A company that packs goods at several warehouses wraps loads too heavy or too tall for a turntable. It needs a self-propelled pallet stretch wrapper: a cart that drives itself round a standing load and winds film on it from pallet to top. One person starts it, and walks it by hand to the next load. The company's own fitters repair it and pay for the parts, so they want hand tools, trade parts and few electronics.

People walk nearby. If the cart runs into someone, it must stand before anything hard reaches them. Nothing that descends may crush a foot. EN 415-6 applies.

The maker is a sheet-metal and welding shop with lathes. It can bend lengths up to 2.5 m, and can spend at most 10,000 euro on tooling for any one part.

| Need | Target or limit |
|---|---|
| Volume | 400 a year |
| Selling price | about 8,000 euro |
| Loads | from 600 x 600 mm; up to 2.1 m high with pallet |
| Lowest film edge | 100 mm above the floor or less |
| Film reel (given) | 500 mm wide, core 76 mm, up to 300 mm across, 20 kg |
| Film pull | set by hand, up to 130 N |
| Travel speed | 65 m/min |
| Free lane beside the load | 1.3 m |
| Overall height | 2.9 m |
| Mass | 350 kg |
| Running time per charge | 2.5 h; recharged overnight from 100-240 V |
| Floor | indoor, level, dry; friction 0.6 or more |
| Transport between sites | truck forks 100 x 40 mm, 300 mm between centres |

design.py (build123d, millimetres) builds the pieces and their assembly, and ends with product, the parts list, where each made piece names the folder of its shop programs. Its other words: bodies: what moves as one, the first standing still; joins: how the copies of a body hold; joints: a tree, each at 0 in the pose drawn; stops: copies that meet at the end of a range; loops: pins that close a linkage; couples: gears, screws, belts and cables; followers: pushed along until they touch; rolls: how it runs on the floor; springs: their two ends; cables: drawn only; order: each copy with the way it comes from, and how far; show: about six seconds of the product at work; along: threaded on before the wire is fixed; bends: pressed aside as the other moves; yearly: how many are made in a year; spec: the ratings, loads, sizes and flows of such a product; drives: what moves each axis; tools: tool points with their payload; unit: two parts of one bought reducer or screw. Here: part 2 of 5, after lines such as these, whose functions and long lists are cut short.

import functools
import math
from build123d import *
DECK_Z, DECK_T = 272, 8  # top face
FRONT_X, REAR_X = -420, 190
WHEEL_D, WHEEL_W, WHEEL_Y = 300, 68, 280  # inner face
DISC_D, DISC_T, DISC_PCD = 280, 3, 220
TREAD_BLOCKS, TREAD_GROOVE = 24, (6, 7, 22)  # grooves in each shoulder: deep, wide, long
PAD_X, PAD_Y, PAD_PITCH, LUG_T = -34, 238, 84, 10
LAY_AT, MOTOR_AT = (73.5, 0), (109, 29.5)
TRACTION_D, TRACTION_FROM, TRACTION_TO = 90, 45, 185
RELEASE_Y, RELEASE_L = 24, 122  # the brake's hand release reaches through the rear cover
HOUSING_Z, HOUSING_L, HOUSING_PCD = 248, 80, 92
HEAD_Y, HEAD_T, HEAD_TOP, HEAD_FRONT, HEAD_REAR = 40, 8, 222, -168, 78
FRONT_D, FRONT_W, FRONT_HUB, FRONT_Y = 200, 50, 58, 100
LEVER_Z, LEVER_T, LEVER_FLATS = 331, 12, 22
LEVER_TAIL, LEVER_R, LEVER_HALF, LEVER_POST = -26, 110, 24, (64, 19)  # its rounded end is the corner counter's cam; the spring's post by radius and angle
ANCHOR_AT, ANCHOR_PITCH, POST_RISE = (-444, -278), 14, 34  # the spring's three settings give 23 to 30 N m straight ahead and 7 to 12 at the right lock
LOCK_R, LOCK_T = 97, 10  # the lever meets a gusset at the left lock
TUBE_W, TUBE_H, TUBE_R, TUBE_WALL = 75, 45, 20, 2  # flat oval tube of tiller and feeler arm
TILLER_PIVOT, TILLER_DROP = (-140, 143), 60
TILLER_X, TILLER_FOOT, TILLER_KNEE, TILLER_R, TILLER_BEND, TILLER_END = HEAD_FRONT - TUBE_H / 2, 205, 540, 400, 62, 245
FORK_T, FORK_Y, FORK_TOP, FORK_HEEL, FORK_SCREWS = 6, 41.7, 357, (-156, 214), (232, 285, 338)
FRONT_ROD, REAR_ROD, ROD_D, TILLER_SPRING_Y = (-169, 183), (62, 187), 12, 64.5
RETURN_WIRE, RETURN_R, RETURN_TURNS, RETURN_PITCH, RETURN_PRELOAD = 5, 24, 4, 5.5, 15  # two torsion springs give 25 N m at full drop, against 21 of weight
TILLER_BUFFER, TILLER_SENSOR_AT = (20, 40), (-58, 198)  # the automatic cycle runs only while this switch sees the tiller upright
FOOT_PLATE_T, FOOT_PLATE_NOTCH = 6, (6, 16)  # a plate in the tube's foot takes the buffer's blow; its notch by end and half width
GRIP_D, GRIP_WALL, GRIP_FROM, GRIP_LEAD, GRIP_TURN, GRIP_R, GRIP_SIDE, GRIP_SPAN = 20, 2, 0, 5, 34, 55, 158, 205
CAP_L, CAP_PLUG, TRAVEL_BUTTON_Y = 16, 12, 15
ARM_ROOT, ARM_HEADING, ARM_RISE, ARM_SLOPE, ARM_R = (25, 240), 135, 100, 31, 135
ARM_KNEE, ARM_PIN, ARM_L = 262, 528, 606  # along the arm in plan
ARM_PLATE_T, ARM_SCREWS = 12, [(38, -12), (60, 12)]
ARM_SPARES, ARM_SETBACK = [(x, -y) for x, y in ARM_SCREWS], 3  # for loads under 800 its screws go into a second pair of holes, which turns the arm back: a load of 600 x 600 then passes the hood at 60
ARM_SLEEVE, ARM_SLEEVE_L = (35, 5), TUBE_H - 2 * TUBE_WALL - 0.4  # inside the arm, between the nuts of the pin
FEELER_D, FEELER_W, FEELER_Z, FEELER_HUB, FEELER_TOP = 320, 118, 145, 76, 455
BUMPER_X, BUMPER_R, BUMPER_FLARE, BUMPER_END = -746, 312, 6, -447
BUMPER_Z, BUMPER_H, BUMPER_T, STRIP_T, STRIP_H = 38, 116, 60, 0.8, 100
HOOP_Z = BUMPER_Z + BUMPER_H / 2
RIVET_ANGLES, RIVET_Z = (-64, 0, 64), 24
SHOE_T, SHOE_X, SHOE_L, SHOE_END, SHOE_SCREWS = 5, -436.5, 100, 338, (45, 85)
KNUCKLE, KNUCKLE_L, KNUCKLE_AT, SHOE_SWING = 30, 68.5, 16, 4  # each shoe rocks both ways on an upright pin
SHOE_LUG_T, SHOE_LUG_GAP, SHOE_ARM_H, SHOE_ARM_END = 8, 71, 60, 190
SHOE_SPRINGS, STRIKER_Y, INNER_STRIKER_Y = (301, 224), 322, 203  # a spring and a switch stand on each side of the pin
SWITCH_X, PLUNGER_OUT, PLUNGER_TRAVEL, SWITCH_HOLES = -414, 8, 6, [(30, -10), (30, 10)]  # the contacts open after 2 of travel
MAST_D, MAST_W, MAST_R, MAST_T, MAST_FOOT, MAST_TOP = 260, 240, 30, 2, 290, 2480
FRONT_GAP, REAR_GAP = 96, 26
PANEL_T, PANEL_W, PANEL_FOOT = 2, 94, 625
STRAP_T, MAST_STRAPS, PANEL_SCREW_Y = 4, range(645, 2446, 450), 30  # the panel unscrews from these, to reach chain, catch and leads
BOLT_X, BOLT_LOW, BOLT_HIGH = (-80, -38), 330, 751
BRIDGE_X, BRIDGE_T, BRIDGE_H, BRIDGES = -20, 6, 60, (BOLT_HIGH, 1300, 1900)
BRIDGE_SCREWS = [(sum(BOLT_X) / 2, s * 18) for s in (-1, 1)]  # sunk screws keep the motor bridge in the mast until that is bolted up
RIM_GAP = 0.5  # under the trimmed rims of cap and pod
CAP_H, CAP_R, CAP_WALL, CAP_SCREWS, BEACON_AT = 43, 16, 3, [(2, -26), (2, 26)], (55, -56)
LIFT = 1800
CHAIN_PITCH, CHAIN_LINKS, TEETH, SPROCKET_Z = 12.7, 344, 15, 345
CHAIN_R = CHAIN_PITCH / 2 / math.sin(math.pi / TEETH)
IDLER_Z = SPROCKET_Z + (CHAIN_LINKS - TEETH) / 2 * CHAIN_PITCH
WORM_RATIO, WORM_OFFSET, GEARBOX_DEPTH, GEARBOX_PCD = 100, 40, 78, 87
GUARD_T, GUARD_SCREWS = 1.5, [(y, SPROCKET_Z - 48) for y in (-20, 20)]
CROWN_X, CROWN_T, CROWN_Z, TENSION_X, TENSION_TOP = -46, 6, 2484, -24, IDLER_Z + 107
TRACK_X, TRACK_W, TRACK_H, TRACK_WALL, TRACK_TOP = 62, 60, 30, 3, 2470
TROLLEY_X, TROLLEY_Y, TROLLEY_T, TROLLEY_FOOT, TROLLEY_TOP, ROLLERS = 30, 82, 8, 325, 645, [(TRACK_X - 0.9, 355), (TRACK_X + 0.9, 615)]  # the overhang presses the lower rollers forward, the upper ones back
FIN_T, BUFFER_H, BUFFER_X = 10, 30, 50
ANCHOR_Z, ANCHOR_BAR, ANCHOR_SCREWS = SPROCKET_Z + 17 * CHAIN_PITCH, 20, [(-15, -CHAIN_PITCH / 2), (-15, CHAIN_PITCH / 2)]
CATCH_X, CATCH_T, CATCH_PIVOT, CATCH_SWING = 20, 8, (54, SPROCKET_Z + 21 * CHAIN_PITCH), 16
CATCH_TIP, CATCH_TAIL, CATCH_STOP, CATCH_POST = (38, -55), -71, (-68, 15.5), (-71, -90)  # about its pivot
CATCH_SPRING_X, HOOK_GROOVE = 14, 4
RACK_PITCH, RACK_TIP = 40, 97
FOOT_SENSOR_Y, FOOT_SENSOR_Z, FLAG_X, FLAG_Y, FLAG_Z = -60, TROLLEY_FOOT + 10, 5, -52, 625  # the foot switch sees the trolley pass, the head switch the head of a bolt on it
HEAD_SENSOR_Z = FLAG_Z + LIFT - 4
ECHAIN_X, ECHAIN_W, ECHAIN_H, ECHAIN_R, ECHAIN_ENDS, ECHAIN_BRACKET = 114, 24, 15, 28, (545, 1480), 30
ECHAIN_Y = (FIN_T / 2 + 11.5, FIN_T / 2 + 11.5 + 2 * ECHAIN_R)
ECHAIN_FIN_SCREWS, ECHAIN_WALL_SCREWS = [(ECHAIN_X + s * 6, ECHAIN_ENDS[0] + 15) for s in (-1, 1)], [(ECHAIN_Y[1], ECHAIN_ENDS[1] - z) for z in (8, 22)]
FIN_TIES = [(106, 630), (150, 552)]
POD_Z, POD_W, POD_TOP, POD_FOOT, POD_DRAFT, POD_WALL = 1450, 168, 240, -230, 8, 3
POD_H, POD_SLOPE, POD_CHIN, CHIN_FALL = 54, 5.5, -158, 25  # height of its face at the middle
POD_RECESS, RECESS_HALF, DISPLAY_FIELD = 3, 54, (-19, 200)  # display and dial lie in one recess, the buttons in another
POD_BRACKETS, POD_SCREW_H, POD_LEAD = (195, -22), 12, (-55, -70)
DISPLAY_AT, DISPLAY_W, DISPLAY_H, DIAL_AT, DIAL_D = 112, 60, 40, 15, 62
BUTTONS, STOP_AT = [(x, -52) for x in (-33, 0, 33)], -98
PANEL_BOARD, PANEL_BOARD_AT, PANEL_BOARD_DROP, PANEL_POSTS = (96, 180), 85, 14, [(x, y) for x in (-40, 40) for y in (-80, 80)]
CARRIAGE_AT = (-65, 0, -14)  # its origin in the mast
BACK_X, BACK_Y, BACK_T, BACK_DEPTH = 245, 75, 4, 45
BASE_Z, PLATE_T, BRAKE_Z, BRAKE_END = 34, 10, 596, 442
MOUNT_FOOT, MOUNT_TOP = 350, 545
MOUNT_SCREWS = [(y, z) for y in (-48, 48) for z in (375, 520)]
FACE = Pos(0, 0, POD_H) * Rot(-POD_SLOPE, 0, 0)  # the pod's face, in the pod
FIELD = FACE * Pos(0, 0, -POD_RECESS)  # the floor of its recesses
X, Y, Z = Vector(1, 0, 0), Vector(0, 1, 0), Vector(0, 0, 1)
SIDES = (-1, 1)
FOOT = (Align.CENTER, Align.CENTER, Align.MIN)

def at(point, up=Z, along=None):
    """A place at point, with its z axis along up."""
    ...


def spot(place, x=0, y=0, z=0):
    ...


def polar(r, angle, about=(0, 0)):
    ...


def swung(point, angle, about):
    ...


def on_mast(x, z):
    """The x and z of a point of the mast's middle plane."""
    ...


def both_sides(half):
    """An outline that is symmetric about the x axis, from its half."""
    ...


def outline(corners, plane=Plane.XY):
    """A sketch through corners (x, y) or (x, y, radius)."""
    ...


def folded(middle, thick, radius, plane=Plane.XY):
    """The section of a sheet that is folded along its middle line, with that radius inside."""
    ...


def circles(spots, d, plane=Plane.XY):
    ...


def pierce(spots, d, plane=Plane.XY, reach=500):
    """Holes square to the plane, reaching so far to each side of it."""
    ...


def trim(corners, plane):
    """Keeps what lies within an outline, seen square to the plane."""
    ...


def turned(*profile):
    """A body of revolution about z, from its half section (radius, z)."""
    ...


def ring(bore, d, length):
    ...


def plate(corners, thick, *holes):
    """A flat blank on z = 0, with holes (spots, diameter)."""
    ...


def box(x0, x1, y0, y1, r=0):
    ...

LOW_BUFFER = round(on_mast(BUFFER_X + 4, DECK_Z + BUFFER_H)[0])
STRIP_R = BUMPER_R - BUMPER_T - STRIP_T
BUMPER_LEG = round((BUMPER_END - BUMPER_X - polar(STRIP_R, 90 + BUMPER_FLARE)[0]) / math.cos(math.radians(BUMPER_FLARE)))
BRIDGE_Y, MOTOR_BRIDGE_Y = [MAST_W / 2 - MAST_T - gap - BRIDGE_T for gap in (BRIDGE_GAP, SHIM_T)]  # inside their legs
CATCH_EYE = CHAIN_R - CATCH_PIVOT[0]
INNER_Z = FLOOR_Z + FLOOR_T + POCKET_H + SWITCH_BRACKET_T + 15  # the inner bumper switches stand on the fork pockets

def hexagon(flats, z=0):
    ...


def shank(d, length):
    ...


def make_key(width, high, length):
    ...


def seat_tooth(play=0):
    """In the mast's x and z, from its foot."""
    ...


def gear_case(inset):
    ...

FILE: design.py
def make_axle_case():
    end = WHEEL_Y + 2
    with BuildPart() as case:
        extrude(gear_case(0), amount=TRACTION_FROM, both=True)
        add(turned((0, -end), (31, -end), (31, 25 - end), (25, 32 - end), (25, end - 32), (31, end - 25), (31, end), (0, end)))
        with Locations(*[(PAD_X, 0, s * PAD_Y) for s in SIDES]):
            Box(12, 112, 44, align=(Align.MIN, Align.CENTER, Align.CENTER))
        extrude(gear_case(5), amount=TRACTION_FROM - 6, both=True, mode=Mode.SUBTRACT)
        add(turned((0, -end), (26, -end), (26, 22 - end), (20, 22 - end), (20, end - 22), (26, end - 22), (26, end), (0, end)), mode=Mode.SUBTRACT)
        pierce([LAY_AT], 15.06, reach=TRACTION_FROM - 1)
        extrude(circles([MOTOR_AT], 20), amount=TRACTION_FROM, mode=Mode.SUBTRACT)
        pierce([(s * PAD_PITCH / 2, t * PAD_Y) for s in SIDES for t in SIDES], 11, Plane.YZ.offset(PAD_X), 13)
    return case.part


def make_half_shaft():
    """From its side gear in the differential to the wheel's nut."""
    seat, hub = WHEEL_Y - 20, WHEEL_Y + 4
    with BuildPart() as shaft:
        add(turned((0, 8), (12, 8), (22, 18), (22, 22), (12.5, 22), (12.5, seat - 10), (15, seat - 10), (15, seat), (12.5, seat), (12.5, seat + 15), (15, seat + 15), (15, hub), (12.5, hub), (12.5, hub + 39), (8, hub + 39), (8, hub + 63), (0, hub + 63)))
        with Locations((8.5, 0, hub + 4)):
            add(make_key(8, 7, 32), mode=Mode.SUBTRACT)
    return shaft.part


def make_differential():
    """Crown wheel and cage."""
    return turned((12.55, -30), (30, -30), (30, -26), (62.7, -26), (62.7, -8), (30, -8), (30, 30), (12.55, 30), (12.55, 22.1), (24, 22.1), (24, -22.1), (12.55, -22.1))


def make_layshaft():
    return turned((0, -43.9), (7.5, -43.9), (7.5, -38.9), (10.3, -38.9), (10.3, 16), (39.8, 16), (39.8, 28), (10.3, 28), (10.3, 38.9), (7.5, 38.9), (7.5, 43.9), (0, 43.9))


def make_stator(d, length, shaft):
    """Magnet can and end shields of a permanent-magnet motor."""
    r, bore = d / 2, shaft / 2 + 0.03
    return turned((bore, 0), (r, 0), (r, length, 4), (bore, length), (bore, length - 14), (r - 12, length - 14), (r - 12, 14), (bore, 14))


def make_rotor(d, length, shaft, nose, tail):
    """Armature and commutator on their shaft; the nose is the pinion or the worm."""
    r, s = d / 2 - 13, shaft / 2
    return turned((0, -nose), (s, -nose), (s, 14.1), (s + 4, 14.1), (s + 4, 22), (r, 26), (r, length - 42), (s + 9, length - 38), (s + 9, length - 14.1), (s, length - 14.1), (s, length + tail), (0, length + tail))


def make_motor_brake():
    """Its hand release, which springs back and lets the cart be pushed off an obstacle, is drawn as one with it."""
    with BuildPart() as brake:
        add(turned((6.2, 0), (42, 0), (42, 36, 3), (6.2, 36)))
        with Locations(at((0, 0, RELEASE_Y), X)):
            add(turned((0, 40), (4, 40), (4, RELEASE_L - 24), (6, RELEASE_L - 24), (7, RELEASE_L, 4), (0, RELEASE_L)))
    return brake.part


@functools.cache
def make_drive_tyre():
    r = WHEEL_D / 2
    deep, wide, long = TREAD_GROOVE
    with BuildPart() as tyre:
        add(turned((r - 32, 0), (r, 0, 12), (r, WHEEL_W, 12), (r - 32, WHEEL_W)))
        with Locations((0, 0, 0), (0, 0, WHEEL_W)):
            with PolarLocations(r, TREAD_BLOCKS):
                Box(2 * deep, wide, 2 * long, mode=Mode.SUBTRACT)
    return tyre.part


def make_drive_centre():
    r = WHEEL_D / 2 - 32
    with BuildPart() as centre:
        add(turned((12.5, 4), (27, 4), (27, 16, 5), (r - 6, 16, 5), (r - 6, 0), (r, 0), (r, WHEEL_W), (r - 6, WHEEL_W), (r - 6, 22, 5), (27, 22, 5), (27, 44), (12.5, 44)))
        extrude(circles(disc_screws(), 14, Plane.XY.offset(20)), amount=WHEEL_W - 20)
        pierce(disc_screws(), 5, Plane.XY.offset(WHEEL_W), 14)
        with Locations((8.5, 0, 0)):
            add(make_key(8, 7.3, 50), mode=Mode.SUBTRACT)
    return centre.part


def disc_screws():
    return [polar(DISC_PCD / 2, a) for a in (50, 170, 290)]


def make_wheel_disc():
    with BuildPart() as disc:
        Cylinder(DISC_D / 2, DISC_T, align=FOOT)
        pierce(disc_screws(), 5.5)
        pierce([(0, 0)], 30)
    return disc.part


def make_hub_plug():
    return turned((0, 2), (19, 2, 1.5), (19, 0), (15, 0), (15, -DISC_T), (15.5, -DISC_T), (15, -DISC_T - 2), (13, -DISC_T - 2), (13, 0), (0, 0))


# ---- Steering ----
KINGPIN_HOUSING = [(27, 16), (30.99, 16), (30.99, 0.5), (31.5, 0), (37, 0), (37.5, 0.5), (37.5, 24), (55, 24), (55, 35.5), (54.5, 36), (37.5, 36),
                   (37.5, HOUSING_L - 0.5), (37, HOUSING_L), (31.5, HOUSING_L), (30.99, HOUSING_L - 0.5), (30.99, HOUSING_L - 16), (27, HOUSING_L - 16)]


def make_kingpin_housing():
    """Seats, N7, for two 6206 bearings.."""
    with BuildPart() as housing:
        add(turned(*KINGPIN_HOUSING))
        pierce([polar(HOUSING_PCD / 2, a) for a in range(45, 360, 90)], 9)
    return housing.part


def kingpin_blank():
    """Hollow for the tiller's lead; drawn from the top of the head."""
    seat, lever = HOUSING_Z - HEAD_TOP, LEVER_Z - HEAD_TOP + LEVER_T - 0.5
    return turned((6, -16), (14.5, -16), (15, -15.5), (15, 0), (20, 0), (20, seat), (15, seat), (15, lever - 0.5), (14.5, lever), (8.2, lever), (8.2, lever + 4), (10, lever + 4), (10, lever + 26.5), (8.5, lever + 28), (6, lever + 28), (6, lever + 20), (5, lever + 19.6), (5, 66), (6, 65.6))


def make_kingpin():
    with BuildPart() as pin:
        add(kingpin_blank())
        with Locations(*[(0, s * (LEVER_FLATS / 2 + 5), LEVER_Z - HEAD_TOP - 1) for s in SIDES]):
            Box(40, 10, LEVER_T + 4, align=FOOT, mode=Mode.SUBTRACT)
    return pin.part


def make_steering_lever():
    """Its waist clears the lid's hinge at full lock.."""
    with BuildPart() as lever:
        with BuildSketch():
            add(outline(both_sides([(LEVER_TAIL, LEVER_HALF, 20), (40, LEVER_HALF, 40), (85, 12, 4), (LOCK_R - LOCK_T / 2, LEVER_HALF), (LEVER_R + 1, LEVER_HALF)])))
            Circle(LEVER_R, mode=Mode.INTERSECT)
            with Locations(polar(*LEVER_POST)):
                Circle(10)
        extrude(amount=LEVER_T)
        with BuildSketch():
            Circle(15.1)
            Rectangle(40, LEVER_FLATS + 0.15, mode=Mode.INTERSECT)
        extrude(amount=LEVER_T, mode=Mode.SUBTRACT)
        pierce([polar(*LEVER_POST)], 8.5)
    return lever.part


def spring_post_blank():
    return turned((0, -24), (3.2, -24), (4, -23.2), (4, -2.5), (3.1, -2.5), (3.1, 0), (8, 0), (8, POST_RISE - 3), (5, POST_RISE - 3), (5, POST_RISE + 3), (8, POST_RISE + 3), (8, POST_RISE + 7), (0, POST_RISE + 7))


def make_spring_post():
    """The spring's hook lies in its neck."""
    with BuildPart() as post:
        add(spring_post_blank())
        pierce([(0, POST_RISE / 2)], 5, Plane.YZ)
    return post.part


def make_head_top():
    """The tiller's buffer is bonded into its notch, and stands 6 proud."""
    (length, width), y = TILLER_BUFFER, HEAD_Y - 4
    corners = both_sides([(HEAD_FRONT + length, width / 2), (HEAD_FRONT + 6, width / 2), (HEAD_FRONT + 6, y), (HEAD_REAR, y)])
    return plate(corners, HEAD_T, ([(0, 0)], 30.3), (ARM_SCREWS + ARM_SPARES, 10.5))


def make_tiller_buffer():
    length, width = TILLER_BUFFER
    return plate(box(0, length, -width / 2, width / 2), HEAD_T)


def make_head_cheek():
    """Its nose stops the tiller when that is pulled down; drawn in x and z."""
    (px, pz), top = TILLER_PIVOT, HEAD_TOP - HEAD_T
    lip = swung(FRONT_ROD, TILLER_DROP, TILLER_PIVOT)[1] - ROD_D / 2
    corners = [(HEAD_FRONT, top), (HEAD_REAR, top), (HEAD_REAR, 150, 15), (30, 46, 15), (-115, 46, 10), (-166, 99), (-193, lip - 10), (-193, lip),
               (px - 40, lip), (px - 40, pz + 8), (px - 19, pz + 37), (px - 15, pz + 50), (HEAD_FRONT, pz + 56)]
    return plate(corners, HEAD_T, ([TILLER_PIVOT], 18), ([(0, FRONT_D / 2)], 25.3), ([REAR_ROD], ROD_D + 0.2), ([TILLER_SENSOR_AT], 12))


def make_front_axle():
    inner, end = FRONT_Y - FRONT_HUB / 2, FRONT_Y + FRONT_HUB / 2 + 0.5
    half = [(0, end - 27), (4.25, end - 27), (4.25, end - 24), (5, end - 24), (5, end), (9.45, end), (9.95, end - 0.5), (9.95, inner), (12.5, inner)]
    return turned(*half, *[(r, -z) for r, z in half[::-1]])


def make_front_tyre():
    r = FRONT_D / 2
    return turned((79, -FRONT_W / 2), (r, -FRONT_W / 2, 9), (r, FRONT_W / 2, 9), (79, FRONT_W / 2))


def make_front_centre():
    half = [(10, FRONT_HUB / 2), (27, FRONT_HUB / 2, 2), (29, 20), (40, 18, 3), (44, 7, 3), (70, 7, 4), (74, FRONT_W / 2 + 1), (79, FRONT_W / 2 + 1)]
    return turned(*half, *[(p[0], -p[1], *p[2:]) for p in half[::-1]])


def oval(inset, plane=Plane.XY):
    with BuildSketch(plane) as sketch:
        RectangleRounded(TUBE_H - 2 * inset, TUBE_W - 2 * inset, TUBE_R - inset)
    return sketch.sketch


def oval_tube(plane=Plane.XY):
    return oval(0, plane) - oval(TUBE_WALL, plane)


def make_tiller():
    """Drawn from its foot."""
    knee = TILLER_KNEE - TILLER_FOOT
    with BuildPart() as tiller:
        with BuildLine(Plane.XZ) as path:
            Line((0, 0), (0, knee))
            CenterArc((TILLER_R, knee), TILLER_R, 180, -TILLER_BEND)
            PolarLine(polar(TILLER_R, 180 - TILLER_BEND, (TILLER_R, knee)), TILLER_END, 90 - TILLER_BEND)
        sweep(oval_tube(), path=path.line)
        pierce([(0, z - TILLER_FOOT) for z in FORK_SCREWS], 9, Plane.YZ.offset(-TUBE_H / 2), 5)
        pierce([(0, 0)], 2.3, Plane(tiller_cap_screw()), 5)
    return tiller.part


def tiller_cap_screw():
    """Where the cap's screw goes in, under the tiller's end."""
    return Pos(TILLER_R, 0, TILLER_KNEE - TILLER_FOOT) * Rot(0, TILLER_BEND, 0) * at((TUBE_H / 2 - TILLER_R, 0, TILLER_END - CAP_PLUG / 2), X)


def make_tiller_foot():
    """Welded into the tiller's mouth, level with the buffer."""
    end, half = FOOT_PLATE_NOTCH
    with BuildPart() as foot:
        extrude(oval(TUBE_WALL + 0.1), amount=FOOT_PLATE_T)
        extrude(outline(box(-TUBE_H, end, -half, half, 4)), amount=FOOT_PLATE_T, dir=Z, mode=Mode.SUBTRACT)
    return foot.part


def make_nut_bar():
    """Lies inside the tiller's foot.."""
    return plate(box(-15, 15, FORK_SCREWS[0] - 16, FORK_SCREWS[-1] + 16, 3), 10, ([(0, z) for z in FORK_SCREWS], 8))


def grip_path():
    """The corners of a grip's middle line: out from the tiller, and along it."""
    first = (GRIP_LEAD + GRIP_R * math.tan(math.radians(GRIP_TURN / 2)), 0)
    second = polar(GRIP_SIDE, GRIP_TURN, first)
    return [(0, 0), first, second, (second[0], GRIP_SPAN), (0, GRIP_SPAN)]


def make_grip():
    with BuildPart() as grip:
        with BuildLine() as path:
            FilletPolyline(*grip_path(), radius=GRIP_R)
        sweep(circles([(0, 0)], GRIP_D, Plane.YZ) - circles([(0, 0)], GRIP_D - 2 * GRIP_WALL, Plane.YZ), path=path.line)
    return grip.part


def tiller_cap_hollow():
    with BuildPart() as hollow:
        extrude(oval(TUBE_WALL + 1.3, Plane.XY.offset(-CAP_PLUG)), amount=CAP_PLUG + CAP_L - 3, taper=0.6)
    return hollow.part


def tiller_cap_blank():
    with BuildPart() as cap:
        extrude(oval(0), amount=CAP_L, taper=1)
        fillet(cap.faces().sort_by(Axis.Z)[-1].edges(), 6)
        extrude(oval(TUBE_WALL + 0.06), amount=-CAP_PLUG, taper=0.6)
        add(tiller_cap_hollow(), mode=Mode.SUBTRACT)
        pierce([(0, s * TRAVEL_BUTTON_Y) for s in SIDES], 22.3)
    return cap.part


def make_tiller_cap():
    """Closes the tiller, and carries the two travel buttons."""
    with BuildPart() as cap:
        add(tiller_cap_blank())
        pierce([(0, -CAP_PLUG / 2)], 3, Plane.YZ.offset(TUBE_H / 2), 6)  # the screw's thread is in the tube; its end pegs the cap
    return cap.part


def make_tiller_fork():
    """A folded saddle round the tiller's foot."""
    x, y = TILLER_X - TUBE_H / 2 - FORK_T / 2, FORK_Y + FORK_T / 2
    with BuildPart() as fork:
        extrude(folded([(FORK_HEEL[0], -y), (x, -y), (x, y), (FORK_HEEL[0], y)], FORK_T, 8, Plane.XY.offset(FORK_HEEL[1])), amount=FORK_TOP - FORK_HEEL[1], dir=Z)
        pierce([(0, z) for z in FORK_SCREWS], 9, Plane.YZ.offset(x), FORK_T)
    return fork.part


def make_fork_cheek(bore):
    """Welded under the saddle; drawn in x and z."""
    (x, z), front = FORK_HEEL, TILLER_X - 12
    corners = [(front, z), (x, z), (x, 262), (x + 6, 262), (-112, 216, 30), (-42, 216, 10), (-42, 188, 10), (-112, 116, 25), (-152, 116, 25), (front, 182, 10)]
    return plate(corners, FORK_T, ([TILLER_PIVOT], bore), ([FRONT_ROD], ROD_D + 0.2))


def tiller_pin_blank():
    """A shoulder pin, M12 at its end; drawn from under its head."""
    grip = 2 * FORK_Y + FORK_T + 0.2
    return turned((0, -5), (13, -5), (14, -4), (14, 0), (7.97, 0), (7.97, grip - 0.5), (7.5, grip), (4.8, grip), (4.8, grip + 3.5), (6, grip + 3.5), (6, grip + 12.3), (4.8, grip + 13.5), (0, grip + 13.5))


def make_tiller_pin():
    with BuildPart() as pin:
        add(tiller_pin_blank())
        with Locations(*[(0, s * 17, -5) for s in SIDES]):  # spanner flats
            Box(30, 10, 5, align=FOOT, mode=Mode.SUBTRACT)
    return pin.part


def make_spring_rod(between):
    """Held by a circlip on each side; the hooks of the tiller's springs lie in its outer grooves."""
    r, y = ROD_D / 2 - 0.02, TILLER_SPRING_Y
    half = [(r, between + 0.1), (5.75, between + 0.1), (5.75, between + 1.2), (r, between + 1.2), (r, y - 1.6), (4.5, y - 1.6), (4.5, y + 1.6), (r, y + 1.6), (r, y + 6), (r - 1, y + 7), (0, y + 7)]
    return turned(*[(a, -z) for a, z in half[::-1]], *half)


def return_legs():
    """A return spring's rear leg lies under the front axle, and its front leg under the tiller's rod: for each, the angle at which it leaves the coil, and its length."""
    legs = []
    for (x, z), r, turn in (((0, FRONT_D / 2), 12.5, 1), (FRONT_ROD, ROD_D / 2, -1)):
        line, off = Vector(x - TILLER_PIVOT[0], z - TILLER_PIVOT[1]), RETURN_R + RETURN_WIRE / 2 + r
        legs.append((math.degrees(math.atan2(line.Y, line.X) + turn * math.acos(off / line.length)), round(math.sqrt(line.length ** 2 - off ** 2)) + 10))
    return legs


def return_sweep():
    (rear, _), (front, _) = return_legs()
    return 360 * RETURN_TURNS + front - rear


def return_leg_ends():
    """Root and tip of the rear leg, and of the front leg."""
    rises = (0, RETURN_PITCH * return_sweep() / 360)
    return [[Vector(*polar(run, angle + turn, polar(RETURN_R, angle)), z) for run in (0, length)] for (angle, length), turn, z in zip(return_legs(), (-90, 90), rises)]


def make_return_spring():
    """Its coils are drawn as their envelope, simplified.."""
    legs, wire = return_leg_ends(), RETURN_WIRE
    with BuildPart() as spring:
        with Locations((0, 0, -wire / 2 - 0.05)):
            add(ring(2 * RETURN_R - wire - 0.1, 2 * RETURN_R + wire + 0.1, legs[1][0].Z + wire + 0.1))
        for root, tip in legs:
            extrude(circles([(0, 0)], wire, Plane(at(root, tip - root, Z))), amount=(tip - root).length)
    return spring.part


def make_spring_mandrel():
    """Lies on the tiller's pin, inside its return springs.."""
    return turned((8.1, -28.5), (18, -28.5), (19, -27.5), (19, 27.5), (18, 28.5), (8.1, 28.5))


# ---- Feeler ----
def make_arm_plate():
    """Fits round the kingpin, and reaches over the right front wheel."""
    ahead, aside = Vector(*polar(1, ARM_HEADING)), Vector(*polar(1, ARM_HEADING - 90))
    pad = [tuple(Vector(*ARM_ROOT) + ahead * s + aside * t)[:2] for s, t in ((-10, 28), (95, 28), (95, -28), (20, -28))]
    corners = [(-32, -32, 12), (HEAD_REAR, -32, 8), (HEAD_REAR, 60, 40), (*pad[0], 20), (*pad[1], 6), (*pad[2], 6), (*pad[3], 30), (-32, 50, 40)]
    return plate(corners, ARM_PLATE_T, ([(0, 0)], 40.5), (ARM_SCREWS + [swung(p, ARM_SETBACK, (0, 0)) for p in ARM_SPARES], 10.5))


def make_feeler_arm():
    top = ARM_KNEE + ARM_RISE / math.tan(math.radians(ARM_SLOPE))
    with BuildPart() as arm:
        with BuildLine(Plane.XZ) as path:
            FilletPolyline((0, 0), (ARM_KNEE, 0), (top, ARM_RISE), (ARM_L, ARM_RISE), radius=ARM_R)
        sweep(oval_tube(Plane(origin=(0, 0, 0), x_dir=Z, z_dir=X)), path=path.line)
        pierce([(ARM_PIN, 0)], 24.5)
    return arm.part


def make_arm_sleeve():
    d, wall = ARM_SLEEVE
    return ring(d - 2 * wall, d, ARM_SLEEVE_L)


def make_arm_plug():
    with BuildPart() as plug:
        extrude(oval(0), amount=12)
        fillet(plug.faces().sort_by(Axis.Z)[-1].edges(), 10)
        extrude(oval(TUBE_WALL - 0.03), amount=-16)
        extrude(oval(TUBE_WALL + 3, Plane.XY.offset(2)), amount=-18, mode=Mode.SUBTRACT)
    return plug.part


def feeler_pin_blank():
    """M24 along its middle, for the two nuts that set the wheel's height; drawn from the wheel's hub."""
    top = FEELER_TOP - FEELER_Z - FEELER_HUB / 2
    return turned((0, 32), (7, 32), (7, 28), (8, 28), (8, 0), (12, 0), (12.5, 0.5), (12.5, 40), (9.9, 40), (9.9, 46), (12, 46), (12, top - 30), (10, top - 28), (10, top - 1), (9, top), (0, top))


def make_feeler_pin():
    with BuildPart() as pin:
        add(feeler_pin_blank())
        with Locations(*[(0, s * 13.5, FEELER_TOP - FEELER_Z - FEELER_HUB / 2 - 12) for s in SIDES]):  # spanner flats
            Box(30, 10, 14, align=FOOT, mode=Mode.SUBTRACT)
    return pin.part


def make_feeler_tyre():
    r, w = FEELER_D / 2, FEELER_W / 2
    ribs = [p for z in (24, 8, -8, -24) for p in ((r, z + 1.5), (r - 3, z + 1), (r - 3, z - 1), (r, z - 1.5))]
    with BuildPart() as tyre:
        add(turned((76, w - 16), (105, w, 30), (r, w, 32), *ribs, (r, -w, 32), (105, -w, 30), (76, 16 - w)))
        add(turned((84, w - 22), (106, w - 8, 20), (r - 10, w - 8, 24), (r - 10, 8 - w, 24), (106, 8 - w, 20), (84, 22 - w)), mode=Mode.SUBTRACT)
    return tyre.part


def make_feeler_rim():
    w, hub = FEELER_W / 2 - 16, FEELER_HUB / 2 - 1
    half = [(17.5, hub), (24, hub), (24, 3), (62, 3), (68, w + 8), (84, w + 8), (84, w + 5), (76, w)]
    with BuildPart() as rim:
        add(turned(*half, *[(r, -z) for r, z in half[::-1]]))
        with PolarLocations(45, 8):
            Box(46, 5, 2 * hub - 4)
    return rim.part


def make_feeler_sleeve():
    """The inner rings of the wheel's two bearings, and the spacer between them."""
    return ring(16, 34.9, FEELER_HUB)

# ---- Bumper: soft skinned foam on a hoop of spring strip, clamped at each end to a hinged shoe ----
# A push on the hoop rocks a shoe, outward or inward, onto a switch: 40 to 55 N and 25 of travel at the nose, 10 to 50 N along a flank, 150 N at 20 from a shoe's pin.
# Cornering rocks the shoes by 0.6 degrees at most, half of what trips them.
# The nose folds back by 209 under less than 400 N before the strip meets the steering head, and the foam gives 28 more.
# The cart runs 25 to trip, 5 until its motor is shorted, and then skids. On a floor of friction 0.7 it stands after 195 in all from 65 m a minute with the carriage down,
# and after 177 from 55, to which the controller slows it as the carriage rises; at friction 0.6, after 212 and 190.
def bumper_line(r, leg):
    """A U about the loop's centre, whose legs flare out."""
    knee = polar(r, 90 + BUMPER_FLARE)
    tip = polar(leg, BUMPER_FLARE, knee)
    return [Line((tip[0], -tip[1]), (knee[0], -knee[1])), ThreePointArc((knee[0], -knee[1]), (-r, 0), knee), Line(knee, tip)]


def make_bumper():
    middle = BUMPER_R - BUMPER_T / 2
    with BuildPart() as bumper:
        with BuildSketch():
            with BuildLine():
                add(bumper_line(middle, BUMPER_LEG))
            trace(line_width=BUMPER_T)
        extrude(amount=BUMPER_H, dir=Z)
        fillet([e for e in bumper.edges() if e.length > 2 * BUMPER_H], 8)
        for side in SIDES:  # room for the clamp plates
            with Locations(Pos(0, 0, BUMPER_H / 2) * shoe_face(side)):
                Box(2 * SHOE_L + 2, BUMPER_H + 2, STRIP_T + SHOE_T, align=(Align.CENTER, Align.CENTER, Align.MAX), mode=Mode.SUBTRACT)
    return bumper.part


def make_bumper_strip():
    with BuildPart() as strip:
        with BuildSketch():
            with BuildLine():
                add(bumper_line(STRIP_R + STRIP_T / 2, BUMPER_LEG))
            trace(line_width=STRIP_T)
        extrude(amount=STRIP_H / 2, both=True)
        for side in SIDES:
            pierce([(-s * side, 0) for s in SHOE_SCREWS], 6.6, Plane(shoe_face(side)), STRIP_T + 1)
        for place in bumper_rivets():
            pierce([(0, 0)], 5.2, Plane(place), STRIP_T + 1)
    return strip.part


def bumper_rivets():
    """On the strip's inner face, looking inward."""
    return [at((*polar(-STRIP_R, angle), RIVET_Z), (*polar(1, angle), 0), Z) for angle in RIVET_ANGLES]


def make_push_rivet():
    """Its first barb catches behind the strip; those in the foam are left out."""
    return turned((0, 2), (4, 2, 1.5), (5.5, 0), (2.5, 0), (2.5, -1), (3, -1), (2.5, -3), (2.5, -6), (0.5, -9), (0, -9))


def shoe_face(side):
    """The strip's inner face at one end, looking inward, about the loop's centre."""
    x, y = polar(BUMPER_LEG, BUMPER_FLARE, polar(STRIP_R, 90 + BUMPER_FLARE))
    inward = polar(1, BUMPER_FLARE - 90)
    along = polar(side, side * BUMPER_FLARE)
    return at((x, side * y, 0), (inward[0], side * inward[1], 0), (*along, 0))


def on_shoe(back, inward):
    """The x and y of a point so far behind the strip's right end, and so far inside the shoe."""
    return tuple(spot(Pos(BUMPER_X, 0, 0) * shoe_face(1), back, 0, SHOE_T + inward))[:2]


SHOE_PIVOT = on_shoe(-KNUCKLE_AT, KNUCKLE / 2)


def make_bumper_shoe():
    """Holds the strip's end; its tail carries the striker, and lies on a spring. Drawn for the right side, from the hoop's middle height."""
    start, x = on_shoe(-SHOE_L, -SHOE_T / 2), SHOE_X - SHOE_T / 2
    corner = (x, start[1] + (x - start[0]) * math.tan(math.radians(BUMPER_FLARE)))
    with BuildPart() as shoe:
        extrude(folded([start, corner, (x, SHOE_END)], SHOE_T, 6), amount=STRIP_H / 2, both=True)
        pierce([(-s, 0) for s in SHOE_SCREWS], 6.6, Plane(Pos(BUMPER_X, 0, 0) * shoe_face(1)), SHOE_T + 1)
        pierce([(SHOE_SPRINGS[0], 0), (STRIKER_Y, 0)], 6, Plane.YZ.offset(x), SHOE_T)
    return shoe.part


def make_shoe_arm():
    """Welded to the knuckle, it carries the inner striker and lies on the inner spring. Drawn as the shoe is."""
    start, x = on_shoe(-KNUCKLE_AT - KNUCKLE / 2 + 4, KNUCKLE + SHOE_T / 2), SHOE_X - SHOE_T / 2
    corner = (x, start[1] + (x - start[0]) * math.tan(math.radians(BUMPER_FLARE)))
    with BuildPart() as arm:
        extrude(folded([start, corner, (x, SHOE_ARM_END)], SHOE_T, 6), amount=SHOE_ARM_H / 2, both=True)
        pierce([(SHOE_SPRINGS[1], 0), *[(INNER_STRIKER_Y, s * (INNER_Z - HOOP_Z)) for s in SIDES]], 6, Plane.YZ.offset(x), SHOE_T)
    return arm.part


def make_clamp_plate():
    """Clamps the strip's end to the shoe.."""
    return plate(box(-SHOE_L, -4, -STRIP_H / 2, STRIP_H / 2, 3), SHOE_T, ([(-s, 0) for s in SHOE_SCREWS], 6))


def make_knuckle():
    """Welded to the shoe.."""
    with BuildPart() as knuckle:
        Box(KNUCKLE, KNUCKLE, KNUCKLE_L)
        pierce([(0, 0)], 14)
    return knuckle.part


def make_shoe_lug():
    """Carries the shoe's pin. The shoe meets its nose at full swing inward, and its heel at full swing outward.."""
    nose = [swung(on_shoe(back, 0), SHOE_SWING, SHOE_PIVOT) for back in (-56, -40)]
    heel = [swung((SHOE_X, y), -SHOE_SWING, SHOE_PIVOT) for y in (290, 306)]
    corners = [*nose, on_shoe(-34, 2.5), on_shoe(14, 2.5), *heel, (FRONT_X, heel[1][1]), (FRONT_X, SHOE_PIVOT[1] - 30), (*on_shoe(-KNUCKLE_AT - 6, KNUCKLE + 2), 20), (*on_shoe(-56, 15), 5)]
    return plate(corners, SHOE_LUG_T, ([SHOE_PIVOT], 12.1))


def make_shoe_pin():
    """A clevis pin with a groove for a circlip; drawn from under its head."""
    grip = SHOE_LUG_GAP + 2 * SHOE_LUG_T + 0.3
    return turned((0, 4), (8, 4), (9, 3), (9, 0), (5.98, 0), (5.98, -grip), (5.75, -grip), (5.75, -grip - 1.1), (5.98, -grip - 1.1), (5.98, -93), (5, -95), (0, -95))


def make_collar(bore, d, length):
    with BuildPart() as collar:
        add(ring(bore, d, length))
        extrude(circles([(0, length / 2)], 6, Plane.YZ), amount=d, mode=Mode.SUBTRACT)
    return collar.part


def make_limit_switch():
    """Safety limit switch, EN 50047; its plunger leaves along -x."""
    with BuildPart() as switch:
        extrude(outline(box(0, 62, -15.5, 15.5, 3), Plane.XY.offset(-15)), amount=30, dir=Z)
        pierce([(0, 0)], 10.1, Plane.YZ, 16)
        pierce(SWITCH_HOLES, 4.5)
    return switch.part


def make_plunger():
    return turned((0, 0), (5, 0, 2), (5, 17), (0, 17))


def make_roller_plunger():
    """Its roller is drawn as one with it."""
    with BuildPart() as plunger:
        add(turned((0, 5), (4.99, 5), (4.99, 17), (0, 17)))
        extrude(circles([(0, 5)], 9.96, Plane.YZ), amount=2.5, both=True)
        extrude(circles([(0, 0)], 9.98), amount=17, mode=Mode.INTERSECT)
    return plunger.part


# ---- Mast ----
def mast_shell_blank(side):
    x, y = MAST_D / 2 - MAST_T / 2, side * (MAST_W / 2 - MAST_T / 2)
    wall = Plane.XZ.offset(-y)
    with BuildPart() as shell:
        extrude(folded([(-x, side * FRONT_GAP / 2), (-x, y), (x, y), (x, side * REAR_GAP / 2)], MAST_T, MAST_R - MAST_T), amount=MAST_TOP - MAST_FOOT, dir=Z)
        pierce([(u, z - MAST_FOOT) for u in BOLT_X for z in (BOLT_LOW, BOLT_HIGH)], 13.5, wall, 5)
        extrude(outline(seat_tooth(0.3), wall), amount=MAST_T, both=True, mode=Mode.SUBTRACT)
        if side < 0:
            pierce([(POD_LEAD[0], POD_Z + POD_LEAD[1] - MAST_FOOT)], 30, wall, 5)
    return shell.part


def bridge_screws(side):
    """On a shell's outer face, from its foot."""
    return [at((x, side * MAST_W / 2, BOLT_LOW + z - MAST_FOOT), side * Y) for x, z in BRIDGE_SCREWS]


def shell_screws(side):
    """The right shell also carries the energy chain's fixed end."""
    return bridge_screws(side) + [at((MAST_D / 2, y, z - MAST_FOOT), X) for y, z in ECHAIN_WALL_SCREWS] * (side > 0)


def make_mast_shell(side):
    """One folded half, drawn from its foot; the left one carries the pod."""
    with BuildPart() as shell:
        add(mast_shell_blank(side))
        with Locations(*shell_screws(side)):
            CounterSinkHole(4.4 / 2, 1.12 * 3, MAST_T + 1, 90)
    return shell.part


def panel_screws():
    return [(s * PANEL_SCREW_Y, z) for z in MAST_STRAPS for s in SIDES]


def mast_panel_blank():
    return plate(box(-PANEL_W / 2, PANEL_W / 2, PANEL_FOOT, MAST_TOP, 1), PANEL_T)


def make_mast_panel():
    """Closes the mast's front, flush between its two flanges."""
    with BuildPart() as panel:
        add(mast_panel_blank())
        with Locations(*[at((y, z, 0), -Z) for y, z in panel_screws()]):
            CounterSinkHole(4.4 / 2, 1.12 * 3, PANEL_T + 1, 90)
    return panel.part


def make_mast_strap():
    """Welded behind both front flanges.."""
    return plate(box(-FRONT_GAP / 2 - 16, FRONT_GAP / 2 + 16, -15, 15, 3), STRAP_T, ([(s * PANEL_SCREW_Y, 0) for s in SIDES], 3))


def bridge(low, high, inside=BRIDGE_Y):
    """A channel across the mast."""
    x, y = BRIDGE_X + BRIDGE_T / 2, inside + BRIDGE_T / 2
    with BuildPart() as part:
        extrude(folded([(-98, -y), (x, -y), (x, y), (-98, y)], BRIDGE_T, 8, Plane.XY.offset(low)), amount=high - low, dir=Z)
        pierce([(u, 0) for u in BOLT_X], 13.5, Plane.XZ)
    return part.part


def make_bridge():
    with BuildPart() as part:
        add(bridge(-BRIDGE_H / 2, BRIDGE_H / 2))
    return part.part


def gearbox_screws():
    return [polar(GEARBOX_PCD / 2, a) for a in range(45, 360, 90)]


def motor_bridge_blank():
    with BuildPart() as part:
        add(bridge(MAST_FOOT + 2 - BOLT_LOW, 108, MOTOR_BRIDGE_Y))
        pierce([(0, SPROCKET_Z - BOLT_LOW)], 40, Plane.YZ)
        pierce([(FOOT_SENSOR_Y, FOOT_SENSOR_Z - BOLT_LOW)], 12, Plane.YZ)
        pierce([(y, z - BOLT_LOW) for y, z in GUARD_SCREWS], 4, Plane.YZ)
        pierce(BRIDGE_SCREWS, 3, Plane.XZ)
    return part.part


def gearbox_seats():
    return [at((BRIDGE_X + BRIDGE_T, y, SPROCKET_Z - BOLT_LOW + z), X) for y, z in gearbox_screws()]


def make_motor_bridge():
    """The gearbox's screws are sunk flush: the chain's pins pass 5.5 above them."""
    with BuildPart() as part:
        add(motor_bridge_blank())
        with Locations(*gearbox_seats()):
            CounterSinkHole(6.6 / 2, 1.12 * 6, BRIDGE_T + 1, 90)
    return part.part


def make_sprocket_guard():
    """Shields the sprocket from the mast's slot, and keeps a slack chain on it.."""
    foot, shelf, face = BRIDGE_X + BRIDGE_T + GUARD_T / 2, SPROCKET_Z - 39.5, TROLLEY_X - 3.25
    with BuildPart() as guard:
        extrude(folded([(foot, MAST_FOOT + 2), (foot, shelf), (face, shelf), (face, SPROCKET_Z + 75)], GUARD_T, GUARD_T, Plane.XZ), amount=46, both=True)
        pierce(GUARD_SCREWS, 4.5, Plane.YZ.offset(foot), GUARD_T)
    return guard.part


def make_track():
    with BuildPart() as track:
        w, h, t = TRACK_W / 2, TRACK_H, TRACK_WALL
        extrude(outline([(-w, 0), (w, 0), (w, h), (w - t, h), (w - t, t), (t - w, t), (t - w, h), (-w, h)]), amount=TRACK_TOP - MAST_FOOT, dir=Z)
    return track.part


def make_rack():
    """The catch drops onto these teeth."""
    wall, root = MAST_W / 2 - MAST_T, MAST_W / 2 - MAST_T - 8
    first = CATCH_PIVOT[1] + CATCH_TIP[1] - 4 - 2 * RACK_PITCH
    teeth = [p for k in range((LIFT + 160) // RACK_PITCH) for z in [first + k * RACK_PITCH] for p in ((root, z - 14), (RACK_TIP, z - 4), (RACK_TIP, z), (root, z))]
    return plate([(wall, teeth[0][1] - 10), (root, teeth[0][1] - 10), *teeth, (wall, teeth[-1][1])], CATCH_T)


def make_crown():
    """Closes the mast's head: the idler slides in its slot, and its flange takes the chain's pull.."""
    x, z, wall = CROWN_X + CROWN_T / 2, CROWN_Z + CROWN_T / 2, MAST_W / 2 - MAST_T
    with BuildPart() as crown:
        extrude(folded([(x, IDLER_Z - 60), (x, z), (72, z)], CROWN_T, 8, Plane.XZ), amount=wall, both=True)
        trim([(s * y, h) for s in SIDES for y, h in [(wall, IDLER_Z - 60), (wall, CROWN_Z - 22), (42, CROWN_Z - 22), (42, CROWN_Z + 10)][::s]], Plane.YZ)
        with BuildSketch(Plane.YZ.offset(CROWN_X)):
            with Locations((0, IDLER_Z - 6)):
                SlotCenterToCenter(24, 16.5, rotation=90)
        extrude(amount=CROWN_T, mode=Mode.SUBTRACT)
        pierce([(TENSION_X, 0)], 10.5, Plane.XY.offset(z), CROWN_T)
        pierce(CAP_SCREWS, 6, Plane.XY.offset(z), CROWN_T)
        pierce([(BUFFER_X, 0)], 8, Plane.XY.offset(z), CROWN_T)
        pierce([(FLAG_Y, HEAD_SENSOR_Z)], 12, Plane.YZ)
    return crown.part


def cap_body(inset, below=0):
    """The cap as a solid, so far inside its skin."""
    with BuildPart() as body:
        with BuildSketch(Plane.XY.offset(-below)):
            RectangleRounded(MAST_D - 2 * inset, MAST_W - 2 * inset, MAST_R - inset)
            offset(amount=below * math.tan(math.radians(3)) or 0)
        extrude(amount=CAP_H - inset + below, taper=3)
        fillet(body.faces().sort_by(Axis.Z)[-1].edges(), CAP_R - inset)
    return body.part


def make_mast_cap():
    with BuildPart() as cap:
        add(cap_body(0))
        add(cap_body(CAP_WALL), mode=Mode.SUBTRACT)
        split(bisect_by=Plane.XY.offset(RIM_GAP))
        pierce(CAP_SCREWS, 6.6)
        pierce([(TENSION_X, 0)], 12)
        pierce([BEACON_AT], 20.5)
    return cap.part


def make_beacon_base():
    return turned((4, -14), (10, -14), (10, 0), (34, 0), (34, 14, 2), (4, 14))


def make_beacon_lens():
    with BuildPart() as lens:
        add(turned((0, 56), (29, 56, 27), (32, 0), (0, 0)))
        add(turned((0, 54), (27, 54, 25), (30, 0), (0, 0)), mode=Mode.SUBTRACT)
    return lens.part


def make_gearbox():
    """Worm gearbox, drawn about its output, its mounting face on z = 0.."""
    worm = Plane(origin=(WORM_OFFSET, 0, -GEARBOX_DEPTH / 2), x_dir=X, z_dir=Y)
    with BuildPart() as case:
        extrude(outline(box(-50, 62, -48, 58, 12)), amount=-GEARBOX_DEPTH, dir=Z)
        extrude(circles([(0, 0)], 70, Plane.XY.offset(-16)), amount=32 - GEARBOX_DEPTH, mode=Mode.SUBTRACT)
        pierce([(0, 0)], 25.06, reach=GEARBOX_DEPTH - 4)
        extrude(circles([(0, 0)], 20, worm.offset(-40)), amount=100, mode=Mode.SUBTRACT)
        pierce(gearbox_screws(), 6, reach=12)
    return case.part


def make_worm_wheel():
    """Worm wheel and output shaft."""
    with BuildPart() as wheel:
        add(turned((0, -72), (12.5, -72), (12.5, -61.9), (20, -61.9), (20, -48), (33.5, -48), (33.5, -30), (20, -30), (20, -16.1), (12.5, -16.1), (12.5, 16.4), (10, 16.4), (10, 44), (0, 44)))
        with Locations((6.5, 0, 20)):
            add(make_key(6, 6, 20), mode=Mode.SUBTRACT)
    return wheel.part


def toothed(bore, hub_d, hub_l):
    """An 08B sprocket, its teeth about z = 0, a gap toward +x."""
    with BuildPart() as wheel:
        Cylinder(CHAIN_R + 2.4, 7.2)
        with Locations((0, 0, -3.6)):
            Cylinder(hub_d / 2, hub_l, align=FOOT)
        gap = outline([(CHAIN_R + 4, -6.1), (CHAIN_R + 4, 6.1), (CHAIN_R - 4.5, 3.9, 3.4), (CHAIN_R - 4.5, -3.9, 3.4)], Plane.XY.offset(-3.6))
        for k in range(TEETH):
            extrude(Rot(0, 0, 360 * k / TEETH) * gap, amount=7.2, dir=Z, mode=Mode.SUBTRACT)
        pierce([(0, 0)], bore)
    return wheel.part


def make_sprocket():
    with BuildPart() as sprocket:
        add(toothed(20, 45, 28))
        with Locations((6.5, 0, -4)):
            add(make_key(6, 6.3, 30), mode=Mode.SUBTRACT)
        extrude(circles([(0, 14)], 6, Plane.XZ), amount=30, mode=Mode.SUBTRACT)
    return sprocket.part


def make_idler():
    return toothed(26.6, 45, 7.2)


def chain_rollers():
    """Where each roller lies: up the right run, over the idler, and down the left."""
    run, spots = (CHAIN_LINKS - TEETH) / 2, []
    for k in range(CHAIN_LINKS):
        half, s = divmod(k, CHAIN_LINKS // 2)
        x, y = (CHAIN_R, s * CHAIN_PITCH) if s < run else polar(CHAIN_R, (s - run) * 360 / TEETH, (0, run * CHAIN_PITCH))
        spots.append((-x, run * CHAIN_PITCH - y) if half else (x, y))
    return spots


def make_chain():
    """08B-1. It really ends at its two lugs; it is drawn closed between them, and its side plates as two bands."""
    span = IDLER_Z - SPROCKET_Z
    with BuildPart() as chain:
        with BuildSketch(Plane.XY.offset(3.9), Plane.XY.offset(-7.3)):
            with Locations((0, span / 2)):
                SlotCenterToCenter(span, 2 * CHAIN_R + 11.8, rotation=90)
                SlotCenterToCenter(span, 2 * CHAIN_R - 11.8, rotation=90, mode=Mode.SUBTRACT)
        extrude(amount=3.4)
        extrude(circles(chain_rollers(), 8.5, Plane.XY.offset(-3.9)), amount=7.8)
    return chain.part


def make_idler_pin():
    """Drawn along the mast's x."""
    with BuildPart() as pin:
        add(idler_pin_blank())
        pierce([(0, TENSION_X)], 10, Plane.XZ)
    return pin.part


def idler_pin_blank():
    face = CROWN_X + CROWN_T
    return turned((0, face - 18.5), (6.6, face - 18.5), (8, face - 17.1), (8, face - 5.5), (6.5, face - 5.5), (6.5, face - 1.5), (8, face - 1.5), (8, face), (14, face), (14, -9.5), (12, -9), (7.99, -9), (7.99, 9), (7.6, 9), (7.6, 10.1), (7.99, 10.1), (7.99, 12.5), (7.2, 13.3), (0, 13.3))


# ---- Trolley, drawn in the mast's frame ----
def make_trolley():
    x, y = TROLLEY_X + TROLLEY_T / 2, TROLLEY_Y - TROLLEY_T / 2
    with BuildPart() as trolley:
        extrude(folded([(88, -y), (x, -y), (x, y), (88, y)], TROLLEY_T, 1.5 * TROLLEY_T, Plane.XY.offset(TROLLEY_FOOT)), amount=TROLLEY_TOP - TROLLEY_FOOT, dir=Z)
        pierce(ROLLERS, 12, Plane.XZ)
        pierce([(FLAG_Y, FLAG_Z)], 10, Plane.YZ)
        for (y, z), d in (((0, 0), 10), (CATCH_STOP, 8), (CATCH_POST, 6)):
            pierce([(CATCH_PIVOT[0] + y, CATCH_PIVOT[1] + z)], d, Plane.YZ)
    return trolley.part


def make_fin():
    """Reaches through the mast's slot to the carriage; drawn in x and z, as it stands."""
    web, flange, top, toe = TROLLEY_X + TROLLEY_T, CARRIAGE_AT[0] + BACK_X - PLATE_T, CROWN_Z - BUFFER_H - LIFT, DECK_Z + BUFFER_H
    corners = [on_mast(web, top), on_mast(web, TROLLEY_FOOT), (LOW_BUFFER - 16, toe), (LOW_BUFFER + 25, toe), *[on_mast(flange, CARRIAGE_AT[2] + z) for z in (MOUNT_FOOT, MOUNT_TOP)], on_mast(100, top)]
    with BuildPart() as fin:
        add(plate(corners, FIN_T))
        extrude(outline([(135, 520, 12), (150, 375, 12), (195, 385, 12), (185, 520, 12)]), amount=FIN_T, dir=Z, mode=Mode.SUBTRACT)
        pierce([on_mast(*p) for p in ECHAIN_FIN_SCREWS + FIN_TIES], 4.5)
    return fin.part


def make_mount_plate():
    return plate(box(-66, 66, MOUNT_FOOT, MOUNT_TOP, 6), PLATE_T, (MOUNT_SCREWS, 10))


def make_chain_lug(holes, d):
    """An attachment link of the chain; drawn about the lifting run."""
    return plate(box(-22, 5.9, -12.5, 12.5, 3), 2.7, (holes, d))


def make_clevis():
    """The chain's end link, on both sides of it; one screw, in line with the run, holds it to the catch. Its pin is left out."""
    with BuildPart() as clevis:
        extrude(outline(box(-9, 13, -8, 20, 4)), amount=11, both=True)
        extrude(outline([(-10, -9), (7.5, -9), (7.5, 4), (14, 14), (14, 21), (-10, 21)]), amount=7.5, both=True, mode=Mode.SUBTRACT)
        extrude(circles([(0, 0)], 24, Plane.XY.offset(11)), amount=CATCH_X - 11)
        extrude(circles([(0, 0)], 10, Plane.XY.offset(7.5)), amount=CATCH_X, mode=Mode.SUBTRACT)
    return clevis.part


def catch_blank():
    (ty, tz), tail = CATCH_TIP, CATCH_TAIL - 9
    corners = [(ty, tz), (ty, tz + 14), (14, 17, 12), (CATCH_EYE - 9, 17, 8), (CATCH_EYE - 16, 9), (tail, 9, 4), (tail, -9, 4), (CATCH_EYE - 22, -9), (CATCH_EYE - 9, -17, 8), (-9, -17, 10), (ty - 18, tz + 2)]
    return plate(corners, CATCH_T, ([(0, 0)], 12.1), ([(CATCH_TAIL, 0)], 6))


def make_catch():
    """The trolley hangs on the chain by this lever, which the chain's pull holds against its stop; if the chain fails, the spring swings its tip into the rack."""
    with BuildPart() as catch:
        add(catch_blank())
        with Locations((CATCH_EYE, 0, CATCH_T)):
            CounterSinkHole(12 / 2, 1.12 * 10, CATCH_T + 1, 90)
    return catch.part


@functools.cache
def make_spring_anchor(reach):
    """A grooved post, M6, for a spring's hook; the groove's middle is so far from its shoulder."""
    r = HOOK_GROOVE / 2
    with BuildPart() as anchor:
        add(turned((0, reach + 3), (3, reach + 3), (3, reach + 1), (r, reach + 1), (r, reach - 1), (3, reach - 1), (3, 0), *shank(6, 7)[1:]))
        extrude(hexagon(8), amount=1 + reach / 10)
    return anchor.part


def echain_band(inset, width):
    """The energy chain's length as a solid, so far inside its top and bottom."""
    (low, high), middle, half = ECHAIN_ENDS, sum(ECHAIN_Y) / 2, ECHAIN_H / 2 - inset
    with BuildPart() as band:
        with BuildSketch(Plane.YZ.offset(ECHAIN_X)):
            with BuildLine():
                Line((ECHAIN_Y[0], low), (ECHAIN_Y[0], low - 30))
                CenterArc((middle, low - 30), ECHAIN_R, 180, 180)
                Line((ECHAIN_Y[1], low - 30), (ECHAIN_Y[1], high))
            trace(line_width=2 * half)
        extrude(amount=width / 2, both=True)
    return band.part


def make_energy_chain():
    """With its fixed end bracket. It is drawn as it hangs at the foot of the lift, and without its links."""
    y, top = ECHAIN_Y[1], ECHAIN_ENDS[1]
    with BuildPart() as chain:
        add(echain_band(0, ECHAIN_W))
        extrude(outline(box(y - ECHAIN_H / 2, y + ECHAIN_H / 2, top - ECHAIN_BRACKET, top), Plane.YZ.offset(ECHAIN_X)), amount=MAST_D / 2 - MAST_T - ECHAIN_X, dir=X)
        add(echain_band(2.5, ECHAIN_W - 8), mode=Mode.SUBTRACT)
        pierce(ECHAIN_WALL_SCREWS, 3, Plane.YZ.offset(MAST_D / 2), MAST_D / 2 - ECHAIN_X)
    return chain.part


def make_echain_bracket():
    """The energy chain's moving end; the leads are tied in it."""
    x, y, foot = ECHAIN_X, ECHAIN_Y[0], Plane.XY.offset(ECHAIN_ENDS[0])
    with BuildPart() as bracket:
        extrude(outline(box(x - ECHAIN_W / 2, x + ECHAIN_W / 2, FIN_T / 2, y + ECHAIN_H / 2), foot), amount=ECHAIN_BRACKET, dir=Z)
        extrude(outline(box(x - 8, x + 8, y - 5, y + 5), foot), amount=ECHAIN_BRACKET, dir=Z, mode=Mode.SUBTRACT)
        pierce(ECHAIN_FIN_SCREWS, 4, Plane.XZ, y)
    return bracket.part


def make_chain_anchor():
    x = ANCHOR_SCREWS[0][0]
    return plate(box(x - ANCHOR_BAR / 2, x + ANCHOR_BAR / 2, -16, 16), ANCHOR_BAR, (ANCHOR_SCREWS, 5))


@functools.cache
def make_shoulder_screw(d, length, thread, thread_l):
    """ISO 7379; the shoulder's end is at z = 0. The neck under it is left out."""
    with BuildPart() as screw:
        add(turned((0, length + 0.7 * d), (0.8 * d, length + 0.7 * d), (0.8 * d, length), (d / 2, length), (d / 2, 0), *shank(thread, thread_l)))
        extrude(hexagon(d / 2, length + 0.7 * d), amount=-0.4 * d, mode=Mode.SUBTRACT)
    return screw.part


def make_roller_stud():
    """A bought track roller's stud, with the thrust button that guides it sideways."""
    reach = MAST_W / 2 - MAST_T - TRACK_WALL - TROLLEY_Y - 0.8
    with BuildPart() as stud:
        add(turned((0, reach), (12, reach, 1), (12, reach - 2), (9, reach - 2), (9, 10), (12, 10), (12, 0), *shank(12, 17)))
        extrude(hexagon(6, reach), amount=-5, mode=Mode.SUBTRACT)
    return stud.part


def make_track_roller():
    r = TRACK_W / 2 - TRACK_WALL - 1
    return turned((9.03, 10.1), (r, 10.1, 2), (r, 28.6, 2), (9.03, 28.6))


# ---- Panel pod ----
@functools.cache
def pod_body(inset):
    """The pod as a solid, so far inside its skin."""
    lean = inset / math.cos(math.radians(POD_DRAFT))
    w, top, foot, r = POD_W / 2 - lean, POD_TOP - lean, POD_FOOT + lean, 30 - lean
    with BuildPart() as body:
        extrude(outline([(-w, foot, w - 12), (w, foot, w - 12), (w, top, r), (-w, top, r)]), amount=80, taper=POD_DRAFT, dir=Z)
        with BuildSketch(Plane(FACE * Plane.YZ.location)):  # the face, and the chin that falls away under it
            add(outline([(300, -90), (300, -inset), (POD_CHIN + inset * math.tan(math.radians(CHIN_FALL / 2)), -inset, 120 - inset), polar(-150, CHIN_FALL, (POD_CHIN + inset * math.tan(math.radians(CHIN_FALL / 2)), -inset)), (-300, -90)]))
        extrude(amount=POD_W, both=True, mode=Mode.INTERSECT)
        rim = [f for f in body.faces() if f.normal_at().Z > 0.7]
        fillet([e for e in body.edges() if sum(e in f.edges() for f in rim) == 1], 12 - inset)
        for corners in pod_recesses(inset * math.tan(math.pi / 8)):
            extrude(outline(corners, Plane(FIELD).offset(-inset)), amount=POD_RECESS + 1, taper=-45, mode=Mode.SUBTRACT)
            fillet(body.edges(Select.NEW), 6 - inset)
    return body.part


def button_field(grow):
    """The outline round the buttons, so much larger than their shield."""
    w, slant = RECESS_HALF - 2 + grow, grow * math.tan(math.pi / 8)
    right = [(14 + slant, -130 - grow, 20 + grow), (w, -90 - slant, 30 + grow), (w, grow - 32, 8 + grow)]
    return right + [(-x, y, r) for x, y, r in right[::-1]]


def pod_recesses(grow):
    w, (low, high) = RECESS_HALF + grow, DISPLAY_FIELD
    return [(-w, low - grow, 30 + grow), (w, low - grow, 30 + grow), (w, high + grow, 12 + grow), (-w, high + grow, 12 + grow)], button_field(2 + grow)


def pod_screws():
    """Through the pod's sides into its two brackets."""
    x = POD_W / 2 - POD_SCREW_H * math.tan(math.radians(POD_DRAFT))
    out = polar(1, POD_DRAFT)
    return [at((s * x, y, POD_SCREW_H), (s * out[0], 0, out[1]), Y) for s in SIDES for y in POD_BRACKETS]


def panel_posts():
    return [(x, PANEL_BOARD_AT + y) for x, y in PANEL_POSTS]


def display_window():
    return outline(box(-DISPLAY_W / 2 - 4, DISPLAY_W / 2 + 4, DISPLAY_AT - DISPLAY_H / 2 - 5, DISPLAY_AT + DISPLAY_H / 2 + 5, 3))


def make_pod():
    with BuildPart() as pod:
        add(pod_body(0))
        add(pod_body(POD_WALL), mode=Mode.SUBTRACT)
        split(bisect_by=Plane.XY.offset(RIM_GAP))
        extrude(display_window(), amount=80, dir=Z, mode=Mode.SUBTRACT)
        pierce([*BUTTONS, (0, STOP_AT)], 22.5, Plane(FIELD), 6)
        pierce([(0, DIAL_AT)], 8, Plane(FIELD), 6)
        pierce(panel_posts(), 3.4, Plane(FIELD), 6)
        for place in pod_screws():
            pierce([(0, 0)], 4.5, Plane(place), 6)
    return pod.part


def make_pod_bracket():
    lean = math.tan(math.radians(POD_DRAFT))
    x = POD_W / 2 - (POD_WALL + 1) / math.cos(math.radians(POD_DRAFT))
    with BuildPart() as bracket:
        extrude(folded([(-x + 19 * lean, 19), (-x + lean, 1), (x - lean, 1), (x - 19 * lean, 19)], 2, 2, Plane.XZ), amount=9, both=True)
        for place in pod_screws()[::2]:
            pierce([(0, 0)], 5.4, Plane(Pos(0, -POD_BRACKETS[0], 0) * place), 8)
    return bracket.part


def make_bezel():
    """The membrane round the display."""
    with BuildPart() as bezel:
        add(plate([(-52, 80, 2), (52, 80, 2), (52, 198, 10), (-52, 198, 10)], 1, (panel_posts()[1::2], 7)))
        extrude(outline(box(-DISPLAY_W / 2, DISPLAY_W / 2, DISPLAY_AT - DISPLAY_H / 2, DISPLAY_AT + DISPLAY_H / 2, 1)), amount=1, dir=Z, mode=Mode.SUBTRACT)
    return bezel.part


def make_button_shield():
    return plate(button_field(0), 1, ([*BUTTONS, (0, STOP_AT)], 22.5))


def make_panel_board():
    w, h = PANEL_BOARD
    return plate(box(-w / 2, w / 2, -h / 2, h / 2), 1.6, (PANEL_POSTS, 3.2), ([(0.25, DIAL_AT - PANEL_BOARD_AT + s * 5.6) for s in SIDES], 2.6))


def make_display():
    with BuildPart() as display:
        Box(DISPLAY_W + 6, DISPLAY_H + 6, PANEL_BOARD_DROP + POD_WALL, align=FOOT)
    return display.part


def make_encoder():
    with BuildPart() as encoder:
        Box(12, 12, 7, align=FOOT)
        Cylinder(3.5, 12, align=FOOT)
        pierce([(0, 0)], 6.06, Plane.XY.offset(12), 8)
    return encoder.part


def make_encoder_shaft():
    with BuildPart() as shaft:
        Cylinder(3, 23, align=FOOT)
        with Locations((4.5, 0, 15)):
            Box(6, 8, 10, align=FOOT, mode=Mode.SUBTRACT)
    return shaft.part


def make_dial():
    with BuildPart() as dial:
        add(turned((0, 0), (DIAL_D / 2, 0), (DIAL_D / 2 - 2, 13, 4), (DIAL_D / 2 - 10, 13), (DIAL_D / 2 - 12, 11.5), (0, 11.5)))
        with Locations((0, 0, -14)):
            add(make_encoder_shaft(), mode=Mode.SUBTRACT)
    return dial.part
